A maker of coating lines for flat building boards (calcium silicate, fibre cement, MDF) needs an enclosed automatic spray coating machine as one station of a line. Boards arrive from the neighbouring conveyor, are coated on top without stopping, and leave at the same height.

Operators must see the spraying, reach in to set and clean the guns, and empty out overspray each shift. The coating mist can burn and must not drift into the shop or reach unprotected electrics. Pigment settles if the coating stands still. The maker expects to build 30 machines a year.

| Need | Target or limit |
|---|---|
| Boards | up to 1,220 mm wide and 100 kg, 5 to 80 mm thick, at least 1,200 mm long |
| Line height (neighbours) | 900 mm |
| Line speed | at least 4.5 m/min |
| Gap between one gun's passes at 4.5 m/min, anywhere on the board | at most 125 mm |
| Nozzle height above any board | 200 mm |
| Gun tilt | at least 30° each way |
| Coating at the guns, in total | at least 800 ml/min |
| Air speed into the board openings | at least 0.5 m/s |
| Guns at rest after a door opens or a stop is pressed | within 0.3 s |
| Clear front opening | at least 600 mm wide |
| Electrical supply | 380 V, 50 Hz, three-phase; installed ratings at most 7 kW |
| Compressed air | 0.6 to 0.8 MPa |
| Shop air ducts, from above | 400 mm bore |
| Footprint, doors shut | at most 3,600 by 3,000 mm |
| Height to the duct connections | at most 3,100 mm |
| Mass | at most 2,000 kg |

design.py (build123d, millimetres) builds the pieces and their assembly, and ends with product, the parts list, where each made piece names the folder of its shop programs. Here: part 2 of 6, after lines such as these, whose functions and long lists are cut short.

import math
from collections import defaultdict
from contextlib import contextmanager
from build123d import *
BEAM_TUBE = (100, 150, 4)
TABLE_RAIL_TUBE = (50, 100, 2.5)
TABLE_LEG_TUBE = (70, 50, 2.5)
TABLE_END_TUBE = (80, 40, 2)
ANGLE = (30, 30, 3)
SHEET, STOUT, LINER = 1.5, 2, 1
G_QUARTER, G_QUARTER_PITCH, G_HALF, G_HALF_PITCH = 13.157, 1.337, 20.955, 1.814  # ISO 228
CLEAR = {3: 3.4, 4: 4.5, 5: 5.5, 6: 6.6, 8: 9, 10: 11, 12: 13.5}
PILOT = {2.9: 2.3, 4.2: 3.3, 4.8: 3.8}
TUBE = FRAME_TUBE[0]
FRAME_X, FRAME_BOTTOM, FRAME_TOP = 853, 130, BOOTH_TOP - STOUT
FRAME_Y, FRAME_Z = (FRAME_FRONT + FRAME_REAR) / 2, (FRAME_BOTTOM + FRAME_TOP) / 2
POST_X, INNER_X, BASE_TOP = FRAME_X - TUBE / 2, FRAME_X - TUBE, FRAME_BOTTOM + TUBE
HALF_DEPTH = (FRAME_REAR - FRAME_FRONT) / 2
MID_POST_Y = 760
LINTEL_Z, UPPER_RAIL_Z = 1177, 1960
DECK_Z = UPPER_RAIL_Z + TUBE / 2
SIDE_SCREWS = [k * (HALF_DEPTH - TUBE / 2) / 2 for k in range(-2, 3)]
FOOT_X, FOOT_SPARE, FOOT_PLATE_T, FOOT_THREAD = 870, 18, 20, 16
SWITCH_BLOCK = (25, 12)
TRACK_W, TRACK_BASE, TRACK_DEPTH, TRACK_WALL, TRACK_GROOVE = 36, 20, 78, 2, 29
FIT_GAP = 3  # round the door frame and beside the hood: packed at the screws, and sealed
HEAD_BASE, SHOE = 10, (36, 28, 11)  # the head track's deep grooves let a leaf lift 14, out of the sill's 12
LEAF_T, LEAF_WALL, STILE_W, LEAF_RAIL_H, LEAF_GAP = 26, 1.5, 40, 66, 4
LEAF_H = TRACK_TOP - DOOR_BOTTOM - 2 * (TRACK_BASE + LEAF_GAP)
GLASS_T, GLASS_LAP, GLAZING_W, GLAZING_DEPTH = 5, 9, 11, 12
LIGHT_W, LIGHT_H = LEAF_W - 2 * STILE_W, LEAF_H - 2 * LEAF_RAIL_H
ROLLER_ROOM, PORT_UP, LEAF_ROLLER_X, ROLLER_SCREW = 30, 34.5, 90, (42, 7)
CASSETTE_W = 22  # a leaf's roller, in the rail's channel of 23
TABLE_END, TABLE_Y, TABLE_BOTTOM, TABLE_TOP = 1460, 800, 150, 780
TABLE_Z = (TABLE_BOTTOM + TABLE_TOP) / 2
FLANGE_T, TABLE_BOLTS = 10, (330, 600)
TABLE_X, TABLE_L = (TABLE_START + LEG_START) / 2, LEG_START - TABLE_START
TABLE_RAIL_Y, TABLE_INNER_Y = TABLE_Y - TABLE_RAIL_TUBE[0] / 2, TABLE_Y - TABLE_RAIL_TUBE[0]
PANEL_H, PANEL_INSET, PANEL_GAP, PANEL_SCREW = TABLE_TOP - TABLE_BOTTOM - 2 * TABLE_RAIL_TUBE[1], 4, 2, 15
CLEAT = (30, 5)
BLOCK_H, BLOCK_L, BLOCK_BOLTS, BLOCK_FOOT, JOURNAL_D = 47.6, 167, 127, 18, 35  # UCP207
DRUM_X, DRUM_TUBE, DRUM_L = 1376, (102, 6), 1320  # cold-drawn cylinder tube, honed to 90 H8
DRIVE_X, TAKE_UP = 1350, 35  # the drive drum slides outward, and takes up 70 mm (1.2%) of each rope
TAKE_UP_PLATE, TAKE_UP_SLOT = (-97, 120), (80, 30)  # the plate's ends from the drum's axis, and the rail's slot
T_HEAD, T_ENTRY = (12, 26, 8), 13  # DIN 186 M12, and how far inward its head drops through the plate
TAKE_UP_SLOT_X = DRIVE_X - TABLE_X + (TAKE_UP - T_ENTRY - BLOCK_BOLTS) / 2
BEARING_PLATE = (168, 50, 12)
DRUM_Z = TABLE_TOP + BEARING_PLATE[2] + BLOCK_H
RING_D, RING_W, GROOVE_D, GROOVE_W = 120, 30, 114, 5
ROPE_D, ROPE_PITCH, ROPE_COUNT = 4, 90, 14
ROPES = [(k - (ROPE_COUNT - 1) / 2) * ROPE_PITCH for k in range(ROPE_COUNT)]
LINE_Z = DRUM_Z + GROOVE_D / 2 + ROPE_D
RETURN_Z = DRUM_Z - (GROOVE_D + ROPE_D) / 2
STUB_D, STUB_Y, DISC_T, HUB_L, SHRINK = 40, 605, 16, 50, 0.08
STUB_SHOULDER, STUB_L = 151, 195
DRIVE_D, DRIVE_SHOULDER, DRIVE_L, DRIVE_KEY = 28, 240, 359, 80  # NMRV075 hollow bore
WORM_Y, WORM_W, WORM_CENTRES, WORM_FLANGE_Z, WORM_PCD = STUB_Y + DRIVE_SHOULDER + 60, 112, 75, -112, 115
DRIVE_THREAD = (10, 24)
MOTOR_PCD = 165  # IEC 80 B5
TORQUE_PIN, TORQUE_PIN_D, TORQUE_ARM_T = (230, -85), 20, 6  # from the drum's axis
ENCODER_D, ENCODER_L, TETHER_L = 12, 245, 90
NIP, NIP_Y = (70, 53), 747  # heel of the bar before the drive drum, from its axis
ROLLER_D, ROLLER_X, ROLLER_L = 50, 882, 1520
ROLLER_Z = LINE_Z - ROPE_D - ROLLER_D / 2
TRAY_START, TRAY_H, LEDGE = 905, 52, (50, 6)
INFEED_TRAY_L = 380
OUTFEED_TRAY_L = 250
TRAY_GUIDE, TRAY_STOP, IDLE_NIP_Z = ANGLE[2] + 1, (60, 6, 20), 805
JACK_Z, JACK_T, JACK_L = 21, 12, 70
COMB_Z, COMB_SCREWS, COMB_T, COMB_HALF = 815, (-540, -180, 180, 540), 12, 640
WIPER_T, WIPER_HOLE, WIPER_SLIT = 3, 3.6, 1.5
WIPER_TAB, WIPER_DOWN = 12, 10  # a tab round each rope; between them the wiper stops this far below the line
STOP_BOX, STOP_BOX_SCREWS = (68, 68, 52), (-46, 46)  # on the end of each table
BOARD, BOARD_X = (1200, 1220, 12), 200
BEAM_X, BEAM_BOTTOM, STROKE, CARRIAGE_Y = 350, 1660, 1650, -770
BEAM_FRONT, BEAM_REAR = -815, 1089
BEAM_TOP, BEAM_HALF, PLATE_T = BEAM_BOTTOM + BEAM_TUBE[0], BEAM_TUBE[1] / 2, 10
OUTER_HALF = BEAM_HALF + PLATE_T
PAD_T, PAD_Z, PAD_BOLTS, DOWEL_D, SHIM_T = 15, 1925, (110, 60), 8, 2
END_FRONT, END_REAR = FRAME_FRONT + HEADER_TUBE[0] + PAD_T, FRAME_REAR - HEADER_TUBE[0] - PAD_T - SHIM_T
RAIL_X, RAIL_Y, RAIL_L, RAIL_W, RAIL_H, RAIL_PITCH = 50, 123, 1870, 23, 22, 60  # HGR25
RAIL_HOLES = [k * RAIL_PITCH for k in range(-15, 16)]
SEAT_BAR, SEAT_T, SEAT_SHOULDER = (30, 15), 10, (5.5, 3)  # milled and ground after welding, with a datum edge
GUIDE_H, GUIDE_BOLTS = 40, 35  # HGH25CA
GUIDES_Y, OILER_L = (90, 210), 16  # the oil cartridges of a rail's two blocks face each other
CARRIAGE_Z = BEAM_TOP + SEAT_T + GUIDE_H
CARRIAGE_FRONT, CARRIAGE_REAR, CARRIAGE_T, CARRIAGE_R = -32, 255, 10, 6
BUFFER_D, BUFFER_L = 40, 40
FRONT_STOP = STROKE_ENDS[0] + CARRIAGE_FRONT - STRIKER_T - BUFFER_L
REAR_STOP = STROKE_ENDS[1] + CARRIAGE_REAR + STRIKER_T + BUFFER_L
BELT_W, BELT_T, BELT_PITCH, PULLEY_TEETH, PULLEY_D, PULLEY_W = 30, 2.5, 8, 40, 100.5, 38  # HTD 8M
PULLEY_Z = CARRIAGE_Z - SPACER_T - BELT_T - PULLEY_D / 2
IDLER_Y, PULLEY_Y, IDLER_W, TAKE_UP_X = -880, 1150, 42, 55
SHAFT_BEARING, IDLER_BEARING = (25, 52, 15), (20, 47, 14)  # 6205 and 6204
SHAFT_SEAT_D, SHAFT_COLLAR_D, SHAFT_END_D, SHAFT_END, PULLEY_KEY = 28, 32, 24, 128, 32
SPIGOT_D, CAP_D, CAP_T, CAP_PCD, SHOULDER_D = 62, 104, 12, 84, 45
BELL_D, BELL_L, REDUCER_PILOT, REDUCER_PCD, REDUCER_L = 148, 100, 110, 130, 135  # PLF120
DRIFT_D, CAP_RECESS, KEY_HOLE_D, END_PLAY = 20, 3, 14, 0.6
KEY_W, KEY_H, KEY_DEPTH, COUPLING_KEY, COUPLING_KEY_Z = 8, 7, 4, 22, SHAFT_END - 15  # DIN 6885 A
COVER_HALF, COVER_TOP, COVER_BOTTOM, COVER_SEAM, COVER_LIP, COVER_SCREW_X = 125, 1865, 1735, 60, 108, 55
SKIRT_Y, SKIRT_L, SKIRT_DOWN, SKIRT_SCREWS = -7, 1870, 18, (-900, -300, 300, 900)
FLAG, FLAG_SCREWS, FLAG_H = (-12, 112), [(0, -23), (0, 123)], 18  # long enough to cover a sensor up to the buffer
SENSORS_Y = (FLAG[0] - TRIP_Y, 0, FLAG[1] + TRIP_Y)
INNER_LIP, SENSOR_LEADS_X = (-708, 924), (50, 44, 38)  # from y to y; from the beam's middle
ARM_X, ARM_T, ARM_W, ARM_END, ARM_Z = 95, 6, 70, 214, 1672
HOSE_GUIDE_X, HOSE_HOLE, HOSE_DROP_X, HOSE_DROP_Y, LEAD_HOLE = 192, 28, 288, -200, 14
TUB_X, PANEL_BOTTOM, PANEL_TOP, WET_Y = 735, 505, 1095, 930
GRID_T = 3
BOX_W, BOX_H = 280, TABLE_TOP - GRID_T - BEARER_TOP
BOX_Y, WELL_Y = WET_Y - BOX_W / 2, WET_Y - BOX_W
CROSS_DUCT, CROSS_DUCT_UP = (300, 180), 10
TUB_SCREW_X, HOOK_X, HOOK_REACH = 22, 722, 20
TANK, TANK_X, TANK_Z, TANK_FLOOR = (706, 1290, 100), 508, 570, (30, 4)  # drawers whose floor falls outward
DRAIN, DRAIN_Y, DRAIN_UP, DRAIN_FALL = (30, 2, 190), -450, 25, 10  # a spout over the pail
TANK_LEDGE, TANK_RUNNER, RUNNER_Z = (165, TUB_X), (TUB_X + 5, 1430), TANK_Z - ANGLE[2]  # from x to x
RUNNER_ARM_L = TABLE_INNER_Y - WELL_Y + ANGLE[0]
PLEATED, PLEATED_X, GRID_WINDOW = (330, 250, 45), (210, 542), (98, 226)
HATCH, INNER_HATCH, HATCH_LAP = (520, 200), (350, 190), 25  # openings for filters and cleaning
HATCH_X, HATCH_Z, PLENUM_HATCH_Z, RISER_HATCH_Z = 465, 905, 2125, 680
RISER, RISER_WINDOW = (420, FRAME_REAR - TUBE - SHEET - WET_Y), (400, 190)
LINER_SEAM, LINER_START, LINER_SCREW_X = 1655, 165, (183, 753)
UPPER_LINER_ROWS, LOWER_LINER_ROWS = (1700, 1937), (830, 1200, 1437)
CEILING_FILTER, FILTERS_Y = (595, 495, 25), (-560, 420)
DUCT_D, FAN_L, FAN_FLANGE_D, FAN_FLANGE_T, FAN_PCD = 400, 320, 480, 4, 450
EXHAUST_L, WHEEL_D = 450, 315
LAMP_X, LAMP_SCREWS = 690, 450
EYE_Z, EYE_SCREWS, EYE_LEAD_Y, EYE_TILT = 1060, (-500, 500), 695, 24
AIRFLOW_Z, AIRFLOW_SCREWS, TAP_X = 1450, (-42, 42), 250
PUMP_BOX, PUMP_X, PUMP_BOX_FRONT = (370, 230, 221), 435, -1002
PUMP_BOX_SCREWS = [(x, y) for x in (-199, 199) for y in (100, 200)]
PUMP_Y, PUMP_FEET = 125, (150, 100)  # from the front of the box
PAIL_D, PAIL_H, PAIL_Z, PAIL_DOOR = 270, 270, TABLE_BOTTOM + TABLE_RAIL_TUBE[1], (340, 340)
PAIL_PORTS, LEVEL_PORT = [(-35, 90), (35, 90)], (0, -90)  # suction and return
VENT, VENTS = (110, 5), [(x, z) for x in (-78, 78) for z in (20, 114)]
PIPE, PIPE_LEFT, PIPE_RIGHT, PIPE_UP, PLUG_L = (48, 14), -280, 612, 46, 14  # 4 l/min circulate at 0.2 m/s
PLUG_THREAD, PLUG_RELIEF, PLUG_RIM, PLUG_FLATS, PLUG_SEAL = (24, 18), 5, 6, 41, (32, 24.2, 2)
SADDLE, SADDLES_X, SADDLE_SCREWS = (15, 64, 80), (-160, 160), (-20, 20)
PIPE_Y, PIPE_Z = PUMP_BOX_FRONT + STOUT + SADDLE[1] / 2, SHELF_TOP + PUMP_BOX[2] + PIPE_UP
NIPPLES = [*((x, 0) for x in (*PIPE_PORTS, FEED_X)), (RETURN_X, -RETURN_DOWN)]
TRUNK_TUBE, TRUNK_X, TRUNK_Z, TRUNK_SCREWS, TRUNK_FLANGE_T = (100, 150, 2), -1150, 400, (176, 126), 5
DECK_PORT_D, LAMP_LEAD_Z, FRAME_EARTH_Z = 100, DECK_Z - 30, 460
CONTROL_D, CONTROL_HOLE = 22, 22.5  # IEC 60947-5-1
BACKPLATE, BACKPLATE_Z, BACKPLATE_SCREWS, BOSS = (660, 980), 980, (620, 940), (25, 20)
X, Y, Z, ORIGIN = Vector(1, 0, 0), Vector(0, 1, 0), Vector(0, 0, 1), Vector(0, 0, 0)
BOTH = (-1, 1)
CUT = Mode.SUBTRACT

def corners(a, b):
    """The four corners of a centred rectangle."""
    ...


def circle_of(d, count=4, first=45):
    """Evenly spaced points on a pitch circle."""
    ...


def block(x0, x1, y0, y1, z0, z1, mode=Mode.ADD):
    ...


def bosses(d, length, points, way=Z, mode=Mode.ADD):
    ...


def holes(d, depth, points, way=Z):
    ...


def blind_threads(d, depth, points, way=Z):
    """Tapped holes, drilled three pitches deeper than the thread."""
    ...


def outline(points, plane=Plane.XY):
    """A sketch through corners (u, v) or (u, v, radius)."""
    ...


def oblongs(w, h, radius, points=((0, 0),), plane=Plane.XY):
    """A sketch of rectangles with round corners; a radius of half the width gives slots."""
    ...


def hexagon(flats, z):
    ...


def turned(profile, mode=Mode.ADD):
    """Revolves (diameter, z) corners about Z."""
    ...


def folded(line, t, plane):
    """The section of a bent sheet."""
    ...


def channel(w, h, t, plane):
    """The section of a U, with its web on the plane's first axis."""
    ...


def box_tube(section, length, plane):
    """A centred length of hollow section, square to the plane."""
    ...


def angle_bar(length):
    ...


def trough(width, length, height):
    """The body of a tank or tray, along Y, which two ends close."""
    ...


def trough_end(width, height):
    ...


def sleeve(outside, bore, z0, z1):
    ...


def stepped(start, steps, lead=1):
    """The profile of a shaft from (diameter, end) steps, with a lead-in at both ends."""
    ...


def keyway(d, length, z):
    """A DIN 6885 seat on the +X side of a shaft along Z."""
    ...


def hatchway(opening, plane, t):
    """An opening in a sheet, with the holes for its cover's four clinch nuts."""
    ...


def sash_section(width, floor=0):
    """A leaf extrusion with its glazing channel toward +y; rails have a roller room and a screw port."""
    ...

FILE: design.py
def make_leaf_stile():
    with BuildPart() as piece:
        extrude(sash_section(STILE_W), LEAF_H / 2, both=True)
        ports = [(0, 0, s * (LEAF_H / 2 - PORT_UP)) for s in BOTH]
        holes(CLEAR[4], STILE_W, ports, Y)
        holes(10, LEAF_WALL, ports, Y)
    return piece.part


def make_leaf_rail():
    with BuildPart() as piece:
        extrude(Plane.YZ * sash_section(LEAF_RAIL_H, ROLLER_ROOM), LIGHT_W / 2, both=True)
        holes(PILOT[2.9], LEAF_WALL, [(s * (LEAF_ROLLER_X + ROLLER_SCREW[0]), s * ROLLER_SCREW[1], ROLLER_ROOM) for s in BOTH])
    return piece.part


def make_pane():
    with BuildPart() as piece:
        Box(LIGHT_W + 2 * GLASS_LAP, GLASS_T, LIGHT_H + 2 * GLASS_LAP)
    return piece.part


def make_glazing_gasket():
    with BuildPart() as piece:
        Box(LIGHT_W + 2 * GLAZING_DEPTH, GLAZING_W, LIGHT_H + 2 * GLAZING_DEPTH)
        Box(LIGHT_W, GLAZING_W, LIGHT_H, mode=CUT)
        Box(LIGHT_W + 2 * GLASS_LAP, GLASS_T - 1, LIGHT_H + 2 * GLASS_LAP, mode=CUT)  # the pane squeezes each lip by 14%
    return piece.part


def make_leaf_roller():
    with BuildPart() as piece:
        half = CASSETTE_W / 2
        block(-35, 35, -half, half, 4, ROLLER_ROOM)
        bosses(28, 12, [(0, -6, 14 - LEAF_GAP)], Y)
        block(35, 48, -half, half, ROLLER_ROOM - 2, ROLLER_ROOM)
        holes(CLEAR[3], 2, [(*ROLLER_SCREW, ROLLER_ROOM)], -Z)
    return piece.part


def make_leaf_shoe():
    with BuildPart() as piece:
        length, width, height = SHOE
        block(-length / 2, length / 2, -width / 2, width / 2, -1, height - 1)
        block(-length / 2, length / 2, -LEAF_T / 2, LEAF_T / 2, 0, height, CUT)
    return piece.part


def make_packer():
    with BuildPart() as piece:
        extrude(oblongs(16, 40, 2), FIT_GAP)  # 1 to 5 thick, as the gap measures
        holes(7, FIT_GAP, [ORIGIN])
    return piece.part


def make_door_magnet():
    with BuildPart() as piece:
        block(-15, 15, -10, 10, 0, 28)
    return piece.part


def barrel_sensor(seat):
    """An M12 x 1 sensor with its face at -seat, its upper nut on z = 0 and its plug on top."""
    turned(stepped(-seat, [(12, 50 - seat), (14, 62 - seat)], 0.5))
    extrude(hexagon(17, 0), 4)


def make_door_switch():
    with BuildPart() as piece:
        barrel_sensor(TRACK_BASE + FIT_GAP + SHEET + SWITCH_BLOCK[1])
    return piece.part


def levelling_foot(plate_top):
    """Pad, spanner flats and stud, with the lock nut run up under the foot plate."""
    top = plate_top + FOOT_SPARE
    turned([(0, 0), (80, 0), (80, 5), (60, 17), (26, 26), (FOOT_THREAD, 26), (FOOT_THREAD, top - 1), (14, top), (0, top)])
    extrude(hexagon(19, 26), 10)
    extrude(hexagon(24, plate_top - FOOT_PLATE_T), -15)


def make_booth_foot():
    with BuildPart() as piece:
        levelling_foot(FRAME_BOTTOM)
    return piece.part


def make_table_foot():
    with BuildPart() as piece:
        levelling_foot(TABLE_BOTTOM)
    return piece.part


# ---- Wet zone
def exhaust_box():
    """A trough along X; the cross duct opens into its +Y wall."""
    extrude(channel(BOX_W, BOX_H, SHEET, Plane.YZ), TUB_X, both=True)
    w, h = CROSS_DUCT
    extrude(oblongs(w - 20, h - 20, 10, [(0, CROSS_DUCT_UP + h / 2)], Plane.XZ), -BOX_W, mode=CUT)


def make_front_exhaust_box():
    with BuildPart() as piece:
        exhaust_box()
    return piece.part


def make_rear_exhaust_box():
    with BuildPart() as piece:
        exhaust_box()
        extrude(oblongs(*RISER_WINDOW, 10, [(0, BOX_H / 2)], Plane.XZ), BOX_W, mode=CUT)
        holes(8, SHEET, [(TAP_X, -BOX_W / 2, BOX_H - 40)], Y)
    return piece.part


def make_pressure_tap():
    with BuildPart() as piece:
        turned([(8, 0), (14, 0), (14, 10), (7, 10), (7, 25), (4, 25), (4, 8), (8, 8)])
    return piece.part


def make_box_end():
    with BuildPart() as piece:
        extrude(folded([(0, BOX_H), (0, 0, 2 * SHEET), (34, 0)], SHEET, Plane.XZ), BOX_W / 2, both=True)
        holes(CLEAR[5], SHEET, [(TUB_SCREW_X, s * (BOX_Y - MID_POST_Y)) for s in BOTH])
    return piece.part


def make_filter_grid():
    with BuildPart() as piece:
        block(-TUB_X - SHEET, TUB_X + SHEET, -BOX_W / 2, BOX_W / 2, 0, GRID_T)
        extrude(oblongs(*GRID_WINDOW, 8, [(s * x + 105 * k, 0) for s in BOTH for x in PLEATED_X for k in (-1, 0, 1)]), GRID_T, mode=CUT)
        for s in BOTH:
            block(s * HOOK_X - 9, s * HOOK_X + 9, HOOK_REACH - BOX_W / 2 - STOUT, HOOK_REACH - BOX_W / 2 + 3, 0, GRID_T, CUT)
    return piece.part


def make_cross_duct():
    with BuildPart() as piece:
        extrude(channel(*CROSS_DUCT, LINER, Plane.XZ), WELL_Y, both=True)
    return piece.part


def make_cross_duct_lid():
    with BuildPart() as piece:
        eaves = TANK_X - TANK[0] / 2 + 15  # drips into the tanks
        block(-eaves, eaves, -WELL_Y, WELL_Y, 0, LINER)
    return piece.part


def make_tank_ledge():
    with BuildPart() as piece:
        angle_bar(TANK_LEDGE[1] - TANK_LEDGE[0])
    return piece.part


def make_recovery_tank():
    with BuildPart() as piece:
        half, (inner, outer) = TANK[0] / 2, TANK_FLOOR
        line = [(-half, TANK[2]), (-half, inner, 2 * SHEET), (half, outer, 2 * SHEET), (half, TANK[2])]
        extrude(folded(line, SHEET, Plane.XZ), TANK[1] / 2 - SHEET, both=True)
        holes(DRAIN[0] - 2 * DRAIN[1], SHEET, [(half, DRAIN_Y, DRAIN_UP)], -X)
    return piece.part


def make_tank_end():
    with BuildPart() as piece:
        # Its lower edge is the drawer's skid, led in at both ends, and its inner end stops on the cross duct
        half = [(TANK[0] / 2 + 5, TANK[2]), (TANK[0] / 2 + 5, TANK_FLOOR[1]), (TANK[0] / 2 - 15, 0)]
        extrude(outline(half + [(-x, z) for x, z in half[::-1]], Plane.XZ), SHEET / 2, both=True)
    return piece.part


def make_drain_spigot():
    with BuildPart() as piece:
        d, wall, length = DRAIN
        sleeve(d, d - 2 * wall, -5, length)
        split(bisect_by=Plane.XY.rotated((0, -DRAIN_FALL, 0)))
    return piece.part


def make_tank_handle():
    with BuildPart() as piece:
        extrude(folded([(60, 0), (60, 38, 14), (-60, 38, 14), (-60, 0)], 8, Plane.XZ), 4, both=True)
        extrude(oblongs(24, 36, 4, [(s * 56, 0) for s in BOTH]), 2)  # weld pads
    return piece.part


def roller_lug(t):
    rise = ROLLER_Z - TABLE_TOP
    extrude(outline([(-15, 0), (15, 0), (15, rise + 15, 10), (-15, rise + 15, 10)], Plane.XZ), -t)
    holes(CLEAR[8], t, [(0, 0, rise)], Y)


def make_tub_roller_lug():
    with BuildPart() as piece:
        roller_lug(5)
    return piece.part


def make_inner_panel():
    with BuildPart() as piece:
        height = PANEL_TOP - PANEL_BOTTOM
        extrude(folded([(25, height), (0, height, 2 * SHEET), (0, 0, 2 * SHEET), (15, 0)], SHEET, Plane.YZ), TUB_X, both=True)
    return piece.part


def make_panel_hook():
    with BuildPart() as piece:
        line = [(0, 40), (0, 0, 2 * STOUT), (HOOK_REACH, 0, STOUT), (HOOK_REACH, -20)]
        extrude(folded(line, STOUT, Plane.YZ), 8, both=True)
    return piece.part


def make_side_liner():
    with BuildPart() as piece:
        rear, half = WET_Y + LINER - FRAME_Y, (UPPER_RAIL_Z - LINTEL_Z) / 2
        line = [(0, TUBE - HALF_DEPTH), (0, rear, 2 * LINER), (-40, rear)]
        extrude(folded(line, LINER, Plane.XY), half + TUBE / 2 - 2, both=True)
        holes(CLEAR[5], LINER, [(0, y, s * half) for y in SIDE_SCREWS[1::2] for s in BOTH], -X)
        rows = [z - LINTEL_Z - half for z in UPPER_LINER_ROWS + LOWER_LINER_ROWS[1:]]
        holes(PILOT[4.2], LINER, [(LINER_SCREW_X[1] - INNER_X, rear, z) for z in rows], -Y)
    return piece.part


def make_upper_rear_liner():
    with BuildPart() as piece:
        block(3 - INNER_X, INNER_X - 3, -LINER, 0, 0, DECK_Z - 1 - LINER_SEAM)
        for s in BOTH:
            block(s * BEAM_X - COVER_HALF - 2, s * BEAM_X + COVER_HALF + 2, -LINER, 0, 0, COVER_TOP + 3 - LINER_SEAM, CUT)
            leads = s * (BEAM_X + SENSOR_LEADS_X[1])
            block(leads - 12, leads + 12, -LINER, 0, 0, COVER_TOP + 11 - LINER_SEAM, CUT)
            holes(CLEAR[4], LINER, [(s * x, 0, z - LINER_SEAM) for x in LINER_SCREW_X for z in UPPER_LINER_ROWS], -Y)
            holes(LEAD_HOLE, LINER, [(s * LAMP_X, 0, LAMP_LEAD_Z - LINER_SEAM)], -Y)
    return piece.part


def make_lower_rear_liner():
    with BuildPart() as piece:
        block(LINER_START, INNER_X - 3, -LINER / 2, LINER / 2, 1, LINER_SEAM - 1 - TABLE_TOP)
        for x, rows in zip(LINER_SCREW_X, (LOWER_LINER_ROWS, LOWER_LINER_ROWS[1:])):
            holes(CLEAR[4], LINER, [(x, -LINER / 2, z - TABLE_TOP) for z in rows], Y)
        hatchway(INNER_HATCH, Plane((HATCH_X, -LINER / 2, HATCH_Z - TABLE_TOP), X, Y), LINER)
    return piece.part


def make_pleated_filter():
    with BuildPart() as piece:
        length, width, height = PLEATED
        folds = [(length * (k / 22 - 0.5), height if k % 2 else 6) for k in range(23)]
        extrude(outline([(length / 2, 0), (-length / 2, 0), *folds], Plane.XZ), width / 2, both=True)
    return piece.part


def make_ceiling_filter():
    with BuildPart() as piece:
        length, width, height = CEILING_FILTER
        block(-length / 2, length / 2, -width / 2, width / 2, 0, height)
        extrude(oblongs(length - 40, width - 40, 5, plane=Plane.XY.offset(height)), -4, mode=CUT)
    return piece.part


def fan_barrel(length, motor_d, motor_z):
    """A flanged duct with its motor on four struts."""
    t, wall = FAN_FLANGE_T, DUCT_D + 4
    turned([(DUCT_D, 0), (FAN_FLANGE_D, 0), (FAN_FLANGE_D, t), (wall, t), (wall, length - t),
            (FAN_FLANGE_D, length - t), (FAN_FLANGE_D, length), (DUCT_D, length)])
    block(-wall / 2 + 1, wall / 2 - 1, -3, 3, 160, 240)
    block(-3, 3, -wall / 2 + 1, wall / 2 - 1, 160, 240)
    turned([(0, motor_z), (motor_d, motor_z, 10), (motor_d, length - 20, 20), (0, length - 20)])
    block(-wall / 2 - 45, -wall / 2 + 3, -40, 40, 160, 240)  # terminal box
    holes(19.2, 40, [(0, 0, motor_z)])
    holes(CLEAR[6], length, circle_of(FAN_PCD))


def make_exhaust_casing():
    with BuildPart() as piece:
        fan_barrel(EXHAUST_L, 180, 145)
        turned([(DUCT_D + 2, 0), (280, 0), (206, 38), (210, 38), (283, 2), (DUCT_D + 2, 2)])  # inlet cone
    return piece.part


def make_exhaust_wheel():
    with BuildPart() as piece:
        turned([(0, 105), (50, 105), (50, 135), (WHEEL_D, 135), (WHEEL_D, 138), (19, 138), (19, 184.8), (0, 184.8)])
        sleeve(WHEEL_D, 212, 42, 45)
        for k in range(8):
            with Locations(Rot(0, 0, 45 * k) * Pos(125, 0, 90) * Rot(0, 0, -60)):
                Box(90, 3, 90)
    return piece.part


def make_fan_casing():
    with BuildPart() as piece:
        fan_barrel(FAN_L, 150, 110)
    return piece.part


def make_fan_impeller():
    with BuildPart() as piece:
        turned([(0, 40), (130, 40, 20), (130, 100), (19, 100), (19, 149.8), (0, 149.8)])
        for k in range(6):
            with Locations(Rot(0, 0, 60 * k) * Pos(122, 0, 74) * Rot(-30, 0, 0)):
                Box(140, 80, 4)
    return piece.part


def make_booth_lamp():
    with BuildPart() as piece:
        extrude(outline([(-30, 0), (30, 0), (30, -65, 25), (-30, -65, 25)], Plane.XZ), 600, both=True)
        bosses(20, 20, [(0, 600, LAMP_LEAD_Z - DECK_Z)], Y)
        holes(5, 12, [(0, s * LAMP_SCREWS) for s in BOTH], -Z)
    return piece.part


def make_board_sensor():
    with BuildPart() as piece:
        # Outside the booth; its lenses look down and outward, past the roller
        rise = 18 * math.tan(math.radians(EYE_TILT))
        extrude(outline([(0, -15 - rise), (36, rise - 15), (36, 20), (0, 20)], Plane.XZ), 640, both=True)
        holes(16, 2, [(18, y + ROPE_PITCH / 2, -15) for y in ROPES[:-1]], Z.rotate(Axis.Y, -EYE_TILT))
        bosses(14, 14, [(18, 640, 0)], Y)
        holes(5, 12, [(0, y, 0) for y in EYE_SCREWS], X)
    return piece.part


def make_airflow_switch():
    with BuildPart() as piece:
        extrude(oblongs(100, 24, 12), 3)
        turned([(0, -12), (6, -12), (6, 0), (66, 0), (66, 50, 6), (0, 50)])
        bosses(16, 45, [(0, 0, 30)], -Y)
        bosses(6, 45, [(0, 0, 30)], Y)  # high-pressure port
        holes(CLEAR[4], 3, [(x, 0) for x in AIRFLOW_SCREWS])
    return piece.part


# ---- Paint supply
def make_pump_box():
    with BuildPart() as piece:
        w, d, h = PUMP_BOX
        line = [(w / 2 + 24, STOUT), (w / 2, STOUT, STOUT), (w / 2, h, 2 * STOUT)]
        extrude(folded(line + [(-p[0], *p[1:]) for p in line[::-1]], STOUT, Plane.XZ.offset(-STOUT)), STOUT - d)
        holes(CLEAR[5], STOUT, PUMP_BOX_SCREWS)
        holes(CLEAR[6], STOUT, [(x, PIPE_Y - PUMP_BOX_FRONT + y, h) for x in SADDLES_X for y in SADDLE_SCREWS], -Z)
    return piece.part


def make_pump_box_front():
    with BuildPart() as piece:
        w, _, h = PUMP_BOX
        extrude(outline([(-w / 2, 0), (w / 2, 0), (w / 2, h, 2 * STOUT), (-w / 2, h, 2 * STOUT)], Plane.XZ), -STOUT)
        extrude(oblongs(*VENT, VENT[1] / 2, VENTS, Plane.XZ), -STOUT, mode=CUT)
    return piece.part


def make_header_saddle():
    with BuildPart() as piece:
        t, w, h = SADDLE
        extrude(outline([(-w / 2, 0), (w / 2, 0), (w / 2, h, 12), (-w / 2, h, 12)], Plane.YZ), t / 2, both=True)
        holes(PIPE[0] + 0.4, t, [(-t / 2, 0, PIPE_UP + 0.2)], X)
        holes(8, h - PIPE_UP, [(0, 0, h)], -Z)
        blind_threads(6, 13, [(0, y) for y in SADDLE_SCREWS])
    return piece.part


def make_paint_header():
    with BuildPart() as piece:
        d, wall = PIPE
        bosses(d, PIPE_RIGHT - PIPE_LEFT, [(PIPE_LEFT, 0)], X)
        holes(d - 2 * wall, PIPE_RIGHT - PIPE_LEFT, [(PIPE_LEFT, 0)], X)
        for x, way in ((PIPE_LEFT, X), (PIPE_RIGHT, -X)):
            blind_threads(PLUG_THREAD[0], PLUG_THREAD[1] + 4, [(x, 0)], way)
        holes(G_QUARTER, d / 2, [(x, 0, z) for x, z in NIPPLES], Y)
    return piece.part


def make_header_plug():
    with BuildPart() as piece:
        d, length = PLUG_THREAD
        turned([(0, -length), (d - 4, -length), (d, 2 - length), (d, -PLUG_RELIEF), (d - 4, -PLUG_RELIEF), (d - 4, 0),
                (PIPE[0], 0), (PIPE[0], PLUG_RIM), (20, PLUG_L), (0, PLUG_L)])
        for s in BOTH:
            block(-PIPE[0], PIPE[0], s * PLUG_FLATS / 2, s * PIPE[0], 0, PLUG_L, CUT)
    return piece.part


def make_hose_nipple():
    with BuildPart() as piece:
        turned([(0, -9), (G_QUARTER, -9), (G_QUARTER, 0), (16, 0), (16, 22), (0, 22)])
        extrude(hexagon(19, 12), 10)
        holes(8, 31, [(0, 0, -9)])
    return piece.part


def make_paint_pump():
    with BuildPart() as piece:
        for s in BOTH:
            block(s * PUMP_FEET[0] / 2 - 12, s * PUMP_FEET[0] / 2 + 12, -62, 62, 0, 5)
            bosses(130, 26, [(s * 40, 0, 100)], X * s)
            bosses(28, 186, [(s * PUMP_FEET[0] / 2, 0, 4)])
        block(-40, 40, -38, 38, 62, 138)
        bosses(14, 20, [(0, 38, 100)], Y)  # air inlet
        for z in (24, 176):
            bosses(26, PUMP_FEET[0], [(-PUMP_FEET[0] / 2, 0, z)], X)
            bosses(24, 62, [(0, 0, z)], Y)
            holes(16, 12, [(0, 62, z)], -Y)
        holes(CLEAR[6], 5, corners(*PUMP_FEET))
    return piece.part


def make_paint_strainer():
    with BuildPart() as piece:
        turned(stepped(-10, [(16, 0), (22, 10), (36, 90), (16, 110)]))
        extrude(hexagon(24, 0), 10)
    return piece.part


def make_paint_regulator():
    with BuildPart() as piece:
        turned(stepped(-10, [(16, 0), (24, 100), (14, 120)]))
        bosses(64, 36, [(-18, 0, 62)], X)
        bosses(30, 50, [(-18, 0, 62)], -X)
    return piece.part


def make_return_valve():
    with BuildPart() as piece:
        turned(stepped(-40, [(14, -20), (CONTROL_D, 50), (14, 70)]))
        extrude(oblongs(44, 44, 5), 50)
        bosses(34, 60, [(0, 22, 27)], Y)  # spring cap and knob
        bosses(12, 20, [(-22, 0, 30)], -X)
        bosses(50, 24, [(-62, 0, 18)])  # gauge
    return piece.part


def pail(depth):
    turned([(0, 0), (PAIL_D, 0, 2), (PAIL_D, PAIL_H - 8), (PAIL_D + 12, PAIL_H - 8), (PAIL_D + 12, PAIL_H), (0, PAIL_H)])
    holes(PAIL_D - 3, depth, [(0, 0, 2)])


def make_paint_pail():
    with BuildPart() as piece:
        pail(PAIL_H - 4)
        extrude(oblongs(230, 90, 45, plane=Plane.XY.offset(PAIL_H)), -2, mode=CUT)  # under the spout, and for topping up
        bosses(30, 28, [(x, y, PAIL_H) for x, y in PAIL_PORTS])
        bosses(20, 35, [(x, y, PAIL_H + 15) for x, y in PAIL_PORTS], Y)
        bosses(20, PAIL_H - 12, [(x, y, 12) for x, y in PAIL_PORTS])
        holes(16, PAIL_H + 12, [(x, y, 12) for x, y in PAIL_PORTS])
        holes(14, 35, [(x, y, PAIL_H + 15) for x, y in PAIL_PORTS], Y)
        bosses(26, 8, [(*LEVEL_PORT, PAIL_H)])
        holes(16, 10, [(*LEVEL_PORT, PAIL_H - 2)])
    return piece.part


def make_catch_pail():
    with BuildPart() as piece:
        pail(PAIL_H)
    return piece.part


def make_level_probe():
    with BuildPart() as piece:
        turned(stepped(-220, [(10, -10), (16, 0), (22, 20)]))
    return piece.part


# ---- Conveyor tables
def make_table_rail():
    with BuildPart() as piece:
        box_tube(TABLE_RAIL_TUBE, TABLE_L, Plane.YZ)
        holes(14, 5, [(DRUM_X - BLOCK_BOLTS / 2 - TABLE_X, 0, TABLE_RAIL_TUBE[1] / 2)], -Z)  # for a bolt's tip, and weld vent
    return piece.part


def make_slotted_rail():
    with BuildPart() as piece:
        box_tube(TABLE_RAIL_TUBE, TABLE_L, Plane.YZ)
        top = Plane.XY.offset(TABLE_RAIL_TUBE[1] / 2)
        extrude(oblongs(*TAKE_UP_SLOT, TAKE_UP_SLOT[1] / 2, [(TAKE_UP_SLOT_X, 0)], top), -5, mode=CUT)
    return piece.part


def make_table_leg():
    with BuildPart() as piece:
        box_tube(TABLE_LEG_TUBE, TABLE_TOP - TABLE_BOTTOM, Plane.XY)
    return piece.part


def make_table_end_rail():
    with BuildPart() as piece:
        box_tube(TABLE_END_TUBE, 2 * TABLE_INNER_Y, Plane.ZX)
        holes(12.5, TABLE_END_TUBE[1], [(TABLE_END_TUBE[1] / 2, 0, 0)], -X)  # for the stop button's lead, and weld vent
        holes(PILOT[4.2], 5, [(TABLE_END_TUBE[1] / 2, y, 0) for y in STOP_BOX_SCREWS], -X)
    return piece.part


def make_table_flange():
    with BuildPart() as piece:
        extrude(oblongs(TUBE, TABLE_TOP - TABLE_BOTTOM, 3, plane=Plane.YZ), -FLANGE_T)
        holes(CLEAR[12], FLANGE_T, [(0, 0, z - TABLE_Z) for z in TABLE_BOLTS], -X)
    return piece.part


def make_table_foot_plate():
    with BuildPart() as piece:
        extrude(oblongs(76, 90, 5), FOOT_PLATE_T)
        holes(FOOT_THREAD, FOOT_PLATE_T, [ORIGIN])
    return piece.part


def make_pail_shelf():
    with BuildPart() as piece:
        extrude(channel(320, 30, STOUT, Plane.XZ), TABLE_INNER_Y, both=True)
    return piece.part


def make_bearing_plate():
    with BuildPart() as piece:
        extrude(oblongs(*BEARING_PLATE[:2], 5), BEARING_PLATE[2])
        holes(12, BEARING_PLATE[2], [(s * BLOCK_BOLTS / 2, 0) for s in BOTH])
    return piece.part


def make_slide_plate():
    with BuildPart() as piece:
        (inner, outer), (_, width, t) = TAKE_UP_PLATE, BEARING_PLATE
        bolts = [s * BLOCK_BOLTS / 2 for s in BOTH]
        extrude(oblongs(outer - inner, width, 5, [((inner + outer) / 2, 0)]), t)
        slots = [(x + (TAKE_UP - T_ENTRY) / 2, 0) for x in bolts]
        extrude(oblongs(TAKE_UP + T_ENTRY + T_HEAD[0] + 1, CLEAR[12], 1, slots), t, mode=CUT)
        extrude(oblongs(T_HEAD[0] + 1, T_HEAD[1] + 2, 1, [(x - T_ENTRY, 0) for x in bolts]), t, mode=CUT)
    return piece.part


def make_hammer_bolt():
    with BuildPart() as piece:
        w, length, h = T_HEAD
        turned([*shank(12, 50), (0, 0)])
        block(-w / 2, w / 2, -length / 2, length / 2, 0, h)
        block(-w / 2 - 0.1, w / 2 + 0.1, -w / 2 - 0.1, w / 2 + 0.1, -h, 0)
    return piece.part


def make_panel_cleat():
    with BuildPart() as piece:
        Box(*CLEAT, PANEL_H)
        holes(5, CLEAT[1], [(0, -CLEAT[1] / 2, s * (PANEL_H / 2 - PANEL_SCREW)) for s in BOTH], Y)
    return piece.part


def panel_screws(opening):
    return corners(opening - 2 * PANEL_SCREW, PANEL_H - 2 * PANEL_SCREW)


def inset_panel(opening):
    extrude(oblongs(opening - 2 * PANEL_GAP, PANEL_H - 2 * PANEL_GAP, 3, plane=Plane.XZ), -SHEET)
    holes(CLEAR[5], SHEET, [(x, 0, z) for x, z in panel_screws(opening)], Y)


def trunk_port(x, y, z, t, screw_hole):
    """The trunk's opening and four screw holes in a wall that faces Y."""
    h, w, wall = TRUNK_TUBE
    extrude(oblongs(w - 2 * wall, h - 2 * wall, wall, [(x, z)], Plane.XZ.offset(-y)), -t, mode=CUT)
    holes(screw_hole, t, [(x + u, y, z + v) for u, v in corners(*TRUNK_SCREWS)], Y)


def make_table_side_panel():
    with BuildPart() as piece:
        inset_panel(TABLE_L)
    return piece.part


def make_trunk_panel():
    with BuildPart() as piece:
        inset_panel(TABLE_L)
        trunk_port(TRUNK_X + TABLE_X, 0, TRUNK_Z - TABLE_Z, SHEET, CLEAR[5])
    return piece.part


def make_table_end_panel():
    with BuildPart() as piece:
        inset_panel(2 * TABLE_INNER_Y)
        w, h = PAIL_DOOR  # the pail is watched, filled and drawn out through it
        extrude(oblongs(w, 2 * h, 30, [(DRAIN_Y, -PANEL_H / 2)], Plane.XZ), -SHEET, mode=CUT)
    return piece.part


def make_thumb_screw():
    with BuildPart() as piece:
        turned([*shank(5, 10), (10, 0), (10, 7.5), (20, 7.5), (20, 11.5), (0, 11.5)])
    return piece.part


def make_stop_box():
    with BuildPart() as piece:
        w, h, depth = STOP_BOX
        extrude(oblongs(w, h, 6), depth)
        extrude(oblongs(2 * STOP_BOX_SCREWS[1] + 16, 24, 6), 3)
        bosses(12, TABLE_END_TUBE[1] + 4, [ORIGIN], -Z)  # lead bush
        holes(5, TABLE_END_TUBE[1] + 7, [(0, 0, 3)], -Z)
        holes(CONTROL_D, depth - 3, [(0, 0, depth)], -Z)
        holes(CLEAR[4], 3, [(x, 0) for x in STOP_BOX_SCREWS])
    return piece.part


def make_roller_lug():
    with BuildPart() as piece:
        roller_lug(5)
    return piece.part


def make_infeed_ledge():
    with BuildPart() as piece:
        Box(INFEED_TRAY_L + 2 * TRAY_GUIDE, *LEDGE)
    return piece.part


def make_outfeed_ledge():
    with BuildPart() as piece:
        Box(OUTFEED_TRAY_L + 2 * TRAY_GUIDE, *LEDGE)
    return piece.part


def make_tray_runner():
    with BuildPart() as piece:
        angle_bar(2 * TABLE_Y)
    return piece.part


def make_tray_stop():
    with BuildPart() as piece:
        Box(*TRAY_STOP)
    return piece.part


def make_idle_nip_bar():
    with BuildPart() as piece:
        angle_bar(DRUM_L + 2 * DISC_T)
    return piece.part


def make_tank_runner():
    with BuildPart() as piece:
        angle_bar(TANK_RUNNER[1] - TANK_RUNNER[0])
    return piece.part


def make_runner_arm():
    with BuildPart() as piece:
        angle_bar(RUNNER_ARM_L)
    return piece.part


def make_infeed_tray():
    with BuildPart() as piece:
        trough(INFEED_TRAY_L, 2 * TABLE_Y, TRAY_H)
    return piece.part


def make_infeed_tray_end():
    with BuildPart() as piece:
        trough_end(INFEED_TRAY_L, TRAY_H)
    return piece.part

def make_outfeed_tray():
    with BuildPart() as piece:
        trough(OUTFEED_TRAY_L, 2 * TABLE_Y, TRAY_H)
    return piece.part


def make_outfeed_tray_end():
    with BuildPart() as piece:
        trough_end(OUTFEED_TRAY_L, TRAY_H)
    return piece.part


def make_jack_lug():
    with BuildPart() as piece:
        extrude(outline([(-18, 0), (18, 0), (18, 40, 8), (-18, 40, 8)], Plane.YZ), JACK_T)
        holes(10, JACK_T, [(0, 0, JACK_Z)], X)
    return piece.part


def make_torque_pin():
    with BuildPart() as piece:
        bosses(TORQUE_PIN_D, 60, [ORIGIN])
    return piece.part


def make_torque_pad():
    with BuildPart() as piece:
        extrude(oblongs(90, 90, 6, [(0, TABLE_TOP - TABLE_RAIL_TUBE[1] / 2 - DRUM_Z - TORQUE_PIN[1])]), 10)
        holes(TORQUE_PIN_D, 10, [ORIGIN])
    return piece.part


def make_weld_boss():
    with BuildPart() as piece:
        sleeve(BOSS[0], 8, 0, BOSS[1])
    return piece.part


# ---- Drums, ropes and their drive
def make_drum_tube():
    with BuildPart() as piece:
        d, wall = DRUM_TUBE
        sleeve(d, d - 2 * wall, -DRUM_L / 2, DRUM_L / 2)
    return piece.part


def make_drum_ring():
    with BuildPart() as piece:
        bore, half = DRUM_TUBE[0] + 0.25, RING_W / 2
        side = [(bore, half - 1), (bore + 2, half), (RING_D - 2, half), (RING_D, half - 1),
                (RING_D, GROOVE_W / 2), (GROOVE_D, GROOVE_W / 2)]
        turned(side + [(d, -z) for d, z in side[::-1]])
    return piece.part


def make_drum_cap():
    with BuildPart() as piece:
        # Shrunk on its stub and into the tube, so that the fits centre the journal and carry the bending
        d, bore, pilot = DRUM_TUBE[0], STUB_D - SHRINK, DRUM_TUBE[0] - 2 * DRUM_TUBE[1] + SHRINK
        turned([(bore + 2, -HUB_L), (pilot - 2, -HUB_L), (pilot, 1 - HUB_L), (pilot, 0), (d, 0), (d, DISC_T - 1), (d - 2, DISC_T),
                (bore, DISC_T), (bore, 1 - HUB_L)])
    return piece.part


def make_drum_stub():
    with BuildPart() as piece:
        turned(stepped(0, [(STUB_D, STUB_SHOULDER), (JOURNAL_D - 0.02, STUB_L)]))
    return piece.part


def make_drive_stub():
    with BuildPart() as piece:
        turned(stepped(0, [(STUB_D, STUB_SHOULDER), (JOURNAL_D - 0.02, DRIVE_SHOULDER), (DRIVE_D - 0.03, DRIVE_L)]))
        keyway(DRIVE_D, DRIVE_KEY, WORM_Y - STUB_Y)
        blind_threads(*DRIVE_THREAD, [(0, 0, DRIVE_L)], -Z)
    return piece.part


def make_encoder_stub():
    with BuildPart() as piece:
        turned(stepped(0, [(STUB_D, STUB_SHOULDER), (JOURNAL_D - 0.02, STUB_L + 15), (ENCODER_D - 0.02, ENCODER_L)]))
    return piece.part


def make_slinger():
    with BuildPart() as piece:
        sleeve(84, STUB_D - 1, 0, 3)
    return piece.part


def make_nip_bar():
    with BuildPart() as piece:
        angle_bar(2 * (NIP_Y - ANGLE[2]))
    return piece.part


def make_nip_bracket():
    with BuildPart() as piece:
        t, heel = ANGLE[2], NIP_Y - TABLE_RAIL_Y - ANGLE[2]
        extrude(folded([(heel, NIP[1] + BLOCK_H - BLOCK_FOOT), (heel, 0, 2 * t), (16, 0)], t, Plane.YZ), 12, both=True)
        holes(CLEAR[12], t, [ORIGIN])
    return piece.part


def make_pillow_block():
    with BuildPart() as piece:
        extrude(oblongs(BLOCK_L, 48, 8, plane=Plane.XY.offset(-BLOCK_H)), BLOCK_FOOT)
        extrude(outline([(-50, BLOCK_FOOT - BLOCK_H), (50, BLOCK_FOOT - BLOCK_H), (42, 10), (-42, 10)], Plane.XZ), 12, both=True)
        bosses(92, 29, [(0, -14.5, 0)], Y)
        holes(48.2, 46, [(0, -23, 0)], Y)
        for s in BOTH:
            holes(72, 12, [(0, s * 11, 0)], Y * s)
        slots = [(s * BLOCK_BOLTS / 2, 0) for s in BOTH]
        extrude(oblongs(21, 17, 8.5, slots, Plane.XY.offset(-BLOCK_H)), BLOCK_FOOT, mode=CUT)
        bosses(7, 12, [(0, 0, 44)])  # grease nipple
    return piece.part


def make_bearing_insert():
    with BuildPart() as piece:
        sleeve(48, JOURNAL_D, STUB_Y + STUB_SHOULDER - TABLE_RAIL_Y, 24)
        for x, y in circle_of(48, 3, 0)[:2]:
            holes(8, 10, [(x, y, 19)], -Vector(x, y))
    return piece.part


def make_rope():
    with BuildPart() as piece:
        r = (GROOVE_D + ROPE_D) / 2
        with BuildLine(Plane.XZ) as loop:
            Line((-DRIVE_X, r), (DRUM_X, r))
            CenterArc((DRUM_X, 0), r, 90, -180)
            Line((DRUM_X, -r), (-DRIVE_X, -r))
            CenterArc((-DRIVE_X, 0), r, -90, -180)
        with BuildSketch(Plane.YZ), Locations((0, r)):
            Circle(ROPE_D / 2)
        sweep(path=loop.wire())
    return piece.part


def make_roller_shell():
    with BuildPart() as piece:
        turned(stepped(10 - ROLLER_L / 2, [(ROLLER_D, ROLLER_L / 2 - 10)], 2))
        holes(15.2, ROLLER_L, [(0, 0, -ROLLER_L / 2)])
    return piece.part


def make_roller_axle():
    with BuildPart() as piece:
        bosses(15, ROLLER_L, [(0, 0, -ROLLER_L / 2)])
        for s in BOTH:
            bosses(20, 9.8, [(0, 0, s * ROLLER_L / 2)], Z * -s)
            holes(8, 15, [(0, 0, s * ROLLER_L / 2)], Z * -s)
    return piece.part


def make_rope_comb():
    with BuildPart() as piece:
        # Backs the wiper between the two runs; its teeth straddle the return run
        rope = RETURN_Z - COMB_Z
        block(0, COMB_T, -COMB_HALF, COMB_HALF, rope - 8, LINE_Z - COMB_Z - 15)  # clear of ropes that sink under a board
        extrude(oblongs(ROPE_D + 8, 28, 6, [(y, rope - 8) for y in ROPES], Plane.YZ), COMB_T, mode=CUT)
        holes(PILOT[4.2], COMB_T, [(0, y, 0) for y in COMB_SCREWS], X)
    return piece.part


def make_rope_wiper():
    with BuildPart() as piece:
        # Grips both runs of every rope where they leave the booth, and drips into the tank; slit, to be changed in place
        lower, upper = RETURN_Z - COMB_Z, LINE_Z - ROPE_D / 2 - COMB_Z
        brim = LINE_Z - WIPER_DOWN - COMB_Z
        block(0, WIPER_T, -COMB_HALF, COMB_HALF, lower - 14, brim)
        for y in ROPES:
            block(0, WIPER_T, y - WIPER_TAB / 2, y + WIPER_TAB / 2, brim, upper + 1)
        holes(WIPER_HOLE, WIPER_T, [(0, y, z) for y in ROPES for z in (lower, upper)], X)
        with Locations(*((WIPER_T / 2, y, lower - 7) for y in ROPES)):
            Box(WIPER_T, WIPER_SLIT, 14, mode=CUT)
        holes(CLEAR[4], WIPER_T, [(0, y, 0) for y in COMB_SCREWS], X)
    return piece.part


def make_worm_case():
    with BuildPart() as piece:
        extrude(oblongs(172, 172, 40, plane=Plane.XZ), 45, both=True)
        bosses(140, WORM_W, [(0, -WORM_W / 2, 0)], Y)
        bosses(86, 92 - WORM_FLANGE_Z, [(WORM_CENTRES, 0, WORM_FLANGE_Z)])
        bosses(200, 14, [(WORM_CENTRES, 0, WORM_FLANGE_Z)])
        holes(45.2, WORM_W, [(0, -WORM_W / 2, 0)], Y)
        holes(118, 30.4, [(0, -15.2, 0)], Y)
        holes(30.2, 50, [(WORM_CENTRES, 0, WORM_FLANGE_Z)])
        holes(34.2, 130.2, [(WORM_CENTRES, 0, WORM_FLANGE_Z + 49.8)])
        holes(130, 4, [(WORM_CENTRES, 0, WORM_FLANGE_Z)])
        holes(8, 16, [(x, -WORM_W / 2, z) for x, z in circle_of(WORM_PCD)], Y)
        holes(10, 14, [(WORM_CENTRES + x, y, WORM_FLANGE_Z) for x, y in circle_of(MOTOR_PCD)])
    return piece.part


def make_worm_wheel():
    with BuildPart() as piece:
        turned([(DRIVE_D, -60), (45, -60), (45, -15), (115, -15), (115, 15), (45, 15), (45, 60), (DRIVE_D, 60)])
        block(0, DRIVE_D / 2 + 3.3, -KEY_W / 2, KEY_W / 2, -60, 60, CUT)
    return piece.part


def make_worm():
    with BuildPart() as piece:
        turned([(19, 6), (30, 6), (30, 50), (34, 50), (34, 179.8), (0, 179.8), (0, 44), (19, 44)])
        block(0, 12.3, -3, 3, 6, 44, CUT)
    return piece.part


def make_conveyor_motor():
    with BuildPart() as piece:
        turned([(0, -3.5), (129.9, -3.5), (129.9, 0), (200, 0), (200, 12), (120, 12), (120, 50), (140, 50), (140, 180),
                (158, 180), (158, 245, 15), (0, 245)])
        with Locations((0, 0, 115)), PolarLocations(73, 24):
            Box(10, 3, 130)
        block(60, 125, -42, 42, 70, 154)  # terminal box
        bosses(22, 18, [(100, 0, 154)])
        holes(19.2, 60, [(0, 0, -3.5)])
        holes(75, 110.4, [(0, 0, 54.8)])
        holes(CLEAR[10], 12, circle_of(MOTOR_PCD))
    return piece.part


def make_conveyor_rotor():
    with BuildPart() as piece:
        turned(stepped(-40, [(18.98, 55), (74, 165)]))
        block(0, 12, -2.98, 2.98, -38, -8)  # its key
    return piece.part


def make_torque_arm():
    with BuildPart() as piece:
        x, z = TORQUE_PIN
        tip = x + TAKE_UP + 35
        extrude(outline([(-72, 72, 60), (55, 72, 60), (x - 65, z + 25, 20), (tip, z + 25, 15), (tip, z - 25, 15),
                         (x - 35, z - 25, 15), (60, -58, 30), (-72, -58, 40)], Plane.XZ), TORQUE_ARM_T)
        extrude(oblongs(TAKE_UP + 32, TORQUE_PIN_D + 0.4, 11, [(x + TAKE_UP / 2, z)], Plane.XZ), TORQUE_ARM_T, mode=CUT)
        holes(60, TORQUE_ARM_T, [ORIGIN], -Y)
        holes(CLEAR[8], TORQUE_ARM_T, [(u, 0, v) for u, v in circle_of(WORM_PCD)], -Y)
    return piece.part


def make_end_washer():
    with BuildPart() as piece:
        sleeve(42, CLEAR[10], 0, 5)
    return piece.part


def make_lock_washer():
    with BuildPart() as piece:
        sleeve(16.6, 10.7, 0, 2)
    return piece.part


def make_drum_key():
    with BuildPart() as piece:
        extrude(oblongs(KEY_W, DRIVE_KEY, KEY_W / 2, plane=Plane.YZ), KEY_H)
    return piece.part


def make_encoder_case():
    with BuildPart() as piece:
        extrude(oblongs(20, TETHER_L + 20, 10, [(0, -TETHER_L / 2)]), 1)  # spring tether
        bosses(58, 36, [ORIGIN])
        bosses(14, 42, [(0, 0, 22)], X)
        holes(20.2, 36, [ORIGIN])
        holes(CLEAR[8], 1, [(0, -TETHER_L)])
    return piece.part


def make_encoder_hub():
    with BuildPart() as piece:
        turned([(ENCODER_D, -5), (26, -5), (26, -0.2), (20, -0.2), (20, 36.2), (26, 36.2), (26, 38), (ENCODER_D, 38)])
    return piece.part


def make_board():
    with BuildPart() as piece:
        Box(*BOARD, align=(Align.CENTER, Align.CENTER, Align.MIN))
    return piece.part


# ---- Traverse beam
def make_beam():
    with BuildPart() as piece:
        box_tube(BEAM_TUBE, BEAM_REAR - BEAM_FRONT, Plane.ZX)
    return piece.part


def make_rail_seat():
    with BuildPart() as piece:
        edge = -RAIL_W / 2 - SEAT_SHOULDER[0]
        block(edge, edge + SEAT_BAR[0], -RAIL_L / 2, RAIL_L / 2, 0, SEAT_T)
        block(edge, -RAIL_W / 2, -RAIL_L / 2, RAIL_L / 2, SEAT_T, SEAT_T + SEAT_SHOULDER[1])
        holes(6, SEAT_T, [(0, y) for y in RAIL_HOLES])
    return piece.part


def make_beam_end_plate():
    with BuildPart() as piece:
        height = PAD_Z + 55 - BEAM_BOTTOM
        extrude(oblongs(2 * OUTER_HALF, height, 3, [(0, 55 - height / 2)]), PLATE_T)
        holes(CLEAR[12], PLATE_T, corners(*PAD_BOLTS))
        holes(DOWEL_D, PLATE_T, [ORIGIN])
        holes(CLEAR[8], PLATE_T, [(s * TAKE_UP_X, PULLEY_Z - PAD_Z) for s in BOTH])
    return piece.part


def make_beam_shim():
    with BuildPart() as piece:
        extrude(oblongs(2 * OUTER_HALF, 110, 5), SHIM_T)  # 1 to 3 thick, as the frame measures
        holes(CLEAR[12], SHIM_T, [*corners(*PAD_BOLTS), ORIGIN])
    return piece.part


def make_idler_cheek():
    with BuildPart() as piece:
        front, bottom = END_FRONT + PLATE_T - IDLER_Y, BEAM_BOTTOM + 12 - PULLEY_Z
        horn = FRONT_STOP + 12 - IDLER_Y
        extrude(outline([(front, bottom), (170, bottom, 8), (170, 5, 8), (60, 45, 8), (horn, 45, 8), (horn, 110, 8), (front, 110)],
                        Plane.YZ), PLATE_T / 2, both=True)
        extrude(oblongs(36, IDLER_BEARING[0] + 0.3, 11, plane=Plane.YZ), PLATE_T, both=True, mode=CUT)
    return piece.part


def make_drive_cheek():
    with BuildPart() as piece:
        rear, bottom = END_REAR - PLATE_T - PULLEY_Y, BEAM_BOTTOM + 8 - PULLEY_Z
        extrude(outline([(rear, bottom), (rear, BELL_D / 2), (-80, BELL_D / 2, 8), (-100, 5, 8), (-180, 5, 8),
                         (-180, bottom, 8)], Plane.YZ), PLATE_T / 2, both=True)
        holes(SPIGOT_D, PLATE_T, [(-PLATE_T / 2, 0, 0)], X)
        holes(8, PLATE_T, [(-PLATE_T / 2, y, z) for y, z in circle_of(CAP_PCD)], X)
    return piece.part


def make_stop_bridge():
    with BuildPart() as piece:
        top = COVER_TOP - SHEET - BEAM_TOP
        half = [(26, 42, 5), (26, 0), (BEAM_HALF, 0), (BEAM_HALF, top)]
        extrude(outline(half + [(-p[0], *p[1:]) for p in half[::-1]], Plane.XZ), PLATE_T / 2, both=True)
        holes(8, PLATE_T, [(s * RAIL_X, -PLATE_T / 2, CARRIAGE_Z + CARRIAGE_T / 2 - BEAM_TOP) for s in BOTH], Y)
        blind_threads(5, 12, [(s * COVER_SCREW_X, 0, top) for s in BOTH], -Z)
    return piece.part


def make_buffer():
    with BuildPart() as piece:
        turned([(0, -10), (8, -10), (8, 0), (BUFFER_D, 0), (BUFFER_D, BUFFER_L, 3), (0, BUFFER_L)])
    return piece.part


def rail_section(play=0):
    half = [(RAIL_W / 2 - 1, 0), (RAIL_W / 2, 1), (RAIL_W / 2, 7), (8.5, 10), (8.5, 13), (RAIL_W / 2, 16), (RAIL_W / 2, 20), (9.5, RAIL_H + play)]
    half = [(x + play, z) for x, z in half]
    return outline(half + [(-x, z) for x, z in half[::-1]], Plane.XZ)


def make_guide_rail():
    with BuildPart() as piece:
        extrude(rail_section(), RAIL_L / 2, both=True)
        holes(7, RAIL_H, [(0, y) for y in RAIL_HOLES])
        holes(11, 9, [(0, y, RAIL_H) for y in RAIL_HOLES], -Z)
    return piece.part


def make_guide_block():
    with BuildPart() as piece:
        block(-24, 24, -29, 29, 5.5, GUIDE_H)
        block(-23, 23, -42, 42, 6, GUIDE_H - 2)  # end caps and seals
        block(-22.5, 22.5, 42, 42 + OILER_L, 6.5, GUIDE_H - 4)  # oil cartridge
        extrude(rail_section(0.05), 42 + OILER_L, both=True, mode=CUT)
        holes(6, 8, [(x, y, GUIDE_H) for x, y in corners(GUIDE_BOLTS, GUIDE_BOLTS)], -Z)
    return piece.part


def drive_cover(front, rear, bridge):
    """One length of the roof over rails and belt, with its top on z = 0."""
    side = COVER_HALF - SHEET
    half = [(side, -30), (side, 0, 2 * SHEET)]
    extrude(folded(half + [(-p[0], *p[1:]) for p in half[::-1]], SHEET, Plane.XZ.offset(-front)), front - rear)
    holes(12.5, SHEET, [(0, y) for y in SENSORS_Y if front < y < rear], -Z)
    holes(CLEAR[5], SHEET, [(s * COVER_SCREW_X, bridge) for s in BOTH], -Z)
    holes(PILOT[4.2], 2 * side, [(-side, SKIRT_Y + y, -SKIRT_DOWN) for y in SKIRT_SCREWS if front < SKIRT_Y + y < rear], X)


def make_front_drive_cover():
    with BuildPart() as piece:
        drive_cover(END_FRONT + PLATE_T + 1, COVER_SEAM, FRONT_STOP - PLATE_T / 2)
    return piece.part


def make_rear_drive_cover():
    with BuildPart() as piece:
        drive_cover(COVER_SEAM, REAR_STOP + PLATE_T + 5, REAR_STOP + PLATE_T / 2)
    return piece.part


def make_cover_skirt():
    with BuildPart() as piece:
        drop = COVER_BOTTOM - COVER_TOP
        extrude(folded([(COVER_LIP, drop), (COVER_HALF, drop, 2 * SHEET), (COVER_HALF, -5)], SHEET, Plane.XZ), SKIRT_L / 2, both=True)
        holes(CLEAR[5], SHEET, [(COVER_HALF, y, -SKIRT_DOWN) for y in SKIRT_SCREWS], -X)
    return piece.part


def make_slot_lip():
    with BuildPart() as piece:
        block(ARM_X + ARM_T + 0.5, COVER_HALF - 2, -STROKE / 2 - ARM_W, STROKE / 2 + ARM_W, -2, 0)
    return piece.part


def make_inner_lip():
    with BuildPart() as piece:
        reach = ARM_X - BEAM_HALF - 0.5
        extrude(outline([(0, 0), (reach, 0), (reach, -2), (2, -2), (2, -15), (0, -15)], Plane.XZ), (INNER_LIP[1] - INNER_LIP[0]) / 2, both=True)
    return piece.part


def make_beam_seal():
    with BuildPart() as piece:
        block(-COVER_HALF - 15, COVER_HALF + 15, -2, 0, -25, COVER_BOTTOM - BEAM_BOTTOM - 0.5)
        extrude(oblongs(BEAM_TUBE[1], BEAM_TUBE[0], 2 * BEAM_TUBE[2], [(0, BEAM_TUBE[0] / 2)], Plane.XZ), 2, mode=CUT)
    return piece.part


def make_proximity_sensor():
    with BuildPart() as piece:
        barrel_sensor(COVER_TOP - CARRIAGE_Z - CARRIAGE_T - FLAG_H - 2)
    return piece.part


# ---- Traverse drive: turned pieces lie along Z, outward from the beam
def make_pulley_shaft():
    with BuildPart() as piece:
        seat, shoulder = SHAFT_BEARING[0] + 0.01, OUTER_HALF - SHAFT_BEARING[2]
        turned(stepped(-OUTER_HALF, [(seat, -shoulder), (SHAFT_COLLAR_D, -PULLEY_W / 2), (SHAFT_SEAT_D - 0.03, shoulder - 0.5),
                                     (seat, OUTER_HALF + 1), (SHAFT_END_D - 0.02, SHAFT_END)]))
        keyway(SHAFT_SEAT_D, PULLEY_KEY, 0)
        keyway(SHAFT_END_D, COUPLING_KEY, COUPLING_KEY_Z)
        turned([(0, SHAFT_END - 3), (3.5, SHAFT_END), (0, SHAFT_END)], CUT)  # centre hole
    return piece.part


def make_pulley_spacer():
    with BuildPart() as piece:
        sleeve(SHAFT_COLLAR_D + 1, SHAFT_SEAT_D + 0.2, 0, OUTER_HALF - SHAFT_BEARING[2] - PULLEY_W / 2)
    return piece.part


def make_pulley_key():
    with BuildPart() as piece:
        extrude(oblongs(KEY_W, PULLEY_KEY, KEY_W / 2, plane=Plane.YZ), KEY_H)
    return piece.part


def make_coupling_key():
    with BuildPart() as piece:
        extrude(oblongs(KEY_W, COUPLING_KEY, KEY_W / 2, plane=Plane.YZ), KEY_H)
    return piece.part


def make_drive_pulley():
    with BuildPart() as piece:
        Cylinder(PULLEY_D / 2, PULLEY_W)
        holes(5, PULLEY_W, [(x, y, -PULLEY_W / 2) for x, y in circle_of(PULLEY_D - 2, PULLEY_TEETH, 4.5)])
        for s in BOTH:
            bosses(110, 2, [(0, 0, s * PULLEY_W / 2)], Z * -s)
        holes(SHAFT_SEAT_D, PULLEY_W, [(0, 0, -PULLEY_W / 2)])
        block(0, SHAFT_SEAT_D / 2 + 3.3, -KEY_W / 2, KEY_W / 2, -PULLEY_W / 2, PULLEY_W / 2, CUT)
    return piece.part


def bearing_spigot(end_play=0):
    """The profile that pilots in a drive cheek and seats a 6205, from its shoulder outward."""
    _, seat, width = SHAFT_BEARING
    pilot = SPIGOT_D - 0.04
    return [(SHOULDER_D, end_play), (seat, end_play), (seat, 0.5 - width), (seat + 1, -width),
            (pilot - 2, -width), (pilot, 1 - width), (pilot, 0)]


def make_bearing_cap():
    with BuildPart() as piece:
        turned([(0, CAP_RECESS), (SHOULDER_D, CAP_RECESS), *bearing_spigot(END_PLAY), (CAP_D, 0), (CAP_D, CAP_T - 1),
                (CAP_D - 2, CAP_T), (0, CAP_T)])
        holes(DRIFT_D, CAP_T, [ORIGIN])  # for a drift, to press the shaft out
        holes(CLEAR[8], CAP_T, circle_of(CAP_PCD))
    return piece.part


def make_bell_housing():
    with BuildPart() as piece:
        turned([(SHOULDER_D, CAP_T), *bearing_spigot(), (BELL_D - 2, 0), (BELL_D, 1), (BELL_D, BELL_L - 1), (BELL_D - 2, BELL_L),
                (REDUCER_PILOT + 1, BELL_L), (REDUCER_PILOT, BELL_L - 0.5), (REDUCER_PILOT, CAP_T)])
        holes(CLEAR[8], CAP_T, circle_of(CAP_PCD))
        blind_threads(8, 16, [(x, y, BELL_L) for x, y in circle_of(REDUCER_PCD)], -Z)
        holes(KEY_HOLE_D, BELL_D / 2, [(0, 0, z) for z in (22, 70)], X)  # for the key of the coupling's two clamp screws
    return piece.part


def make_coupling():
    with BuildPart() as piece:
        turned([(SHAFT_END_D, 0), (65, 0), (65, 25), (62, 25), (62, 41), (65, 41), (65, 66), (25, 66), (25, 32), (SHAFT_END_D, 32)])
        block(0, 15.8, -KEY_W / 2, KEY_W / 2, 0, 66, CUT)
    return piece.part
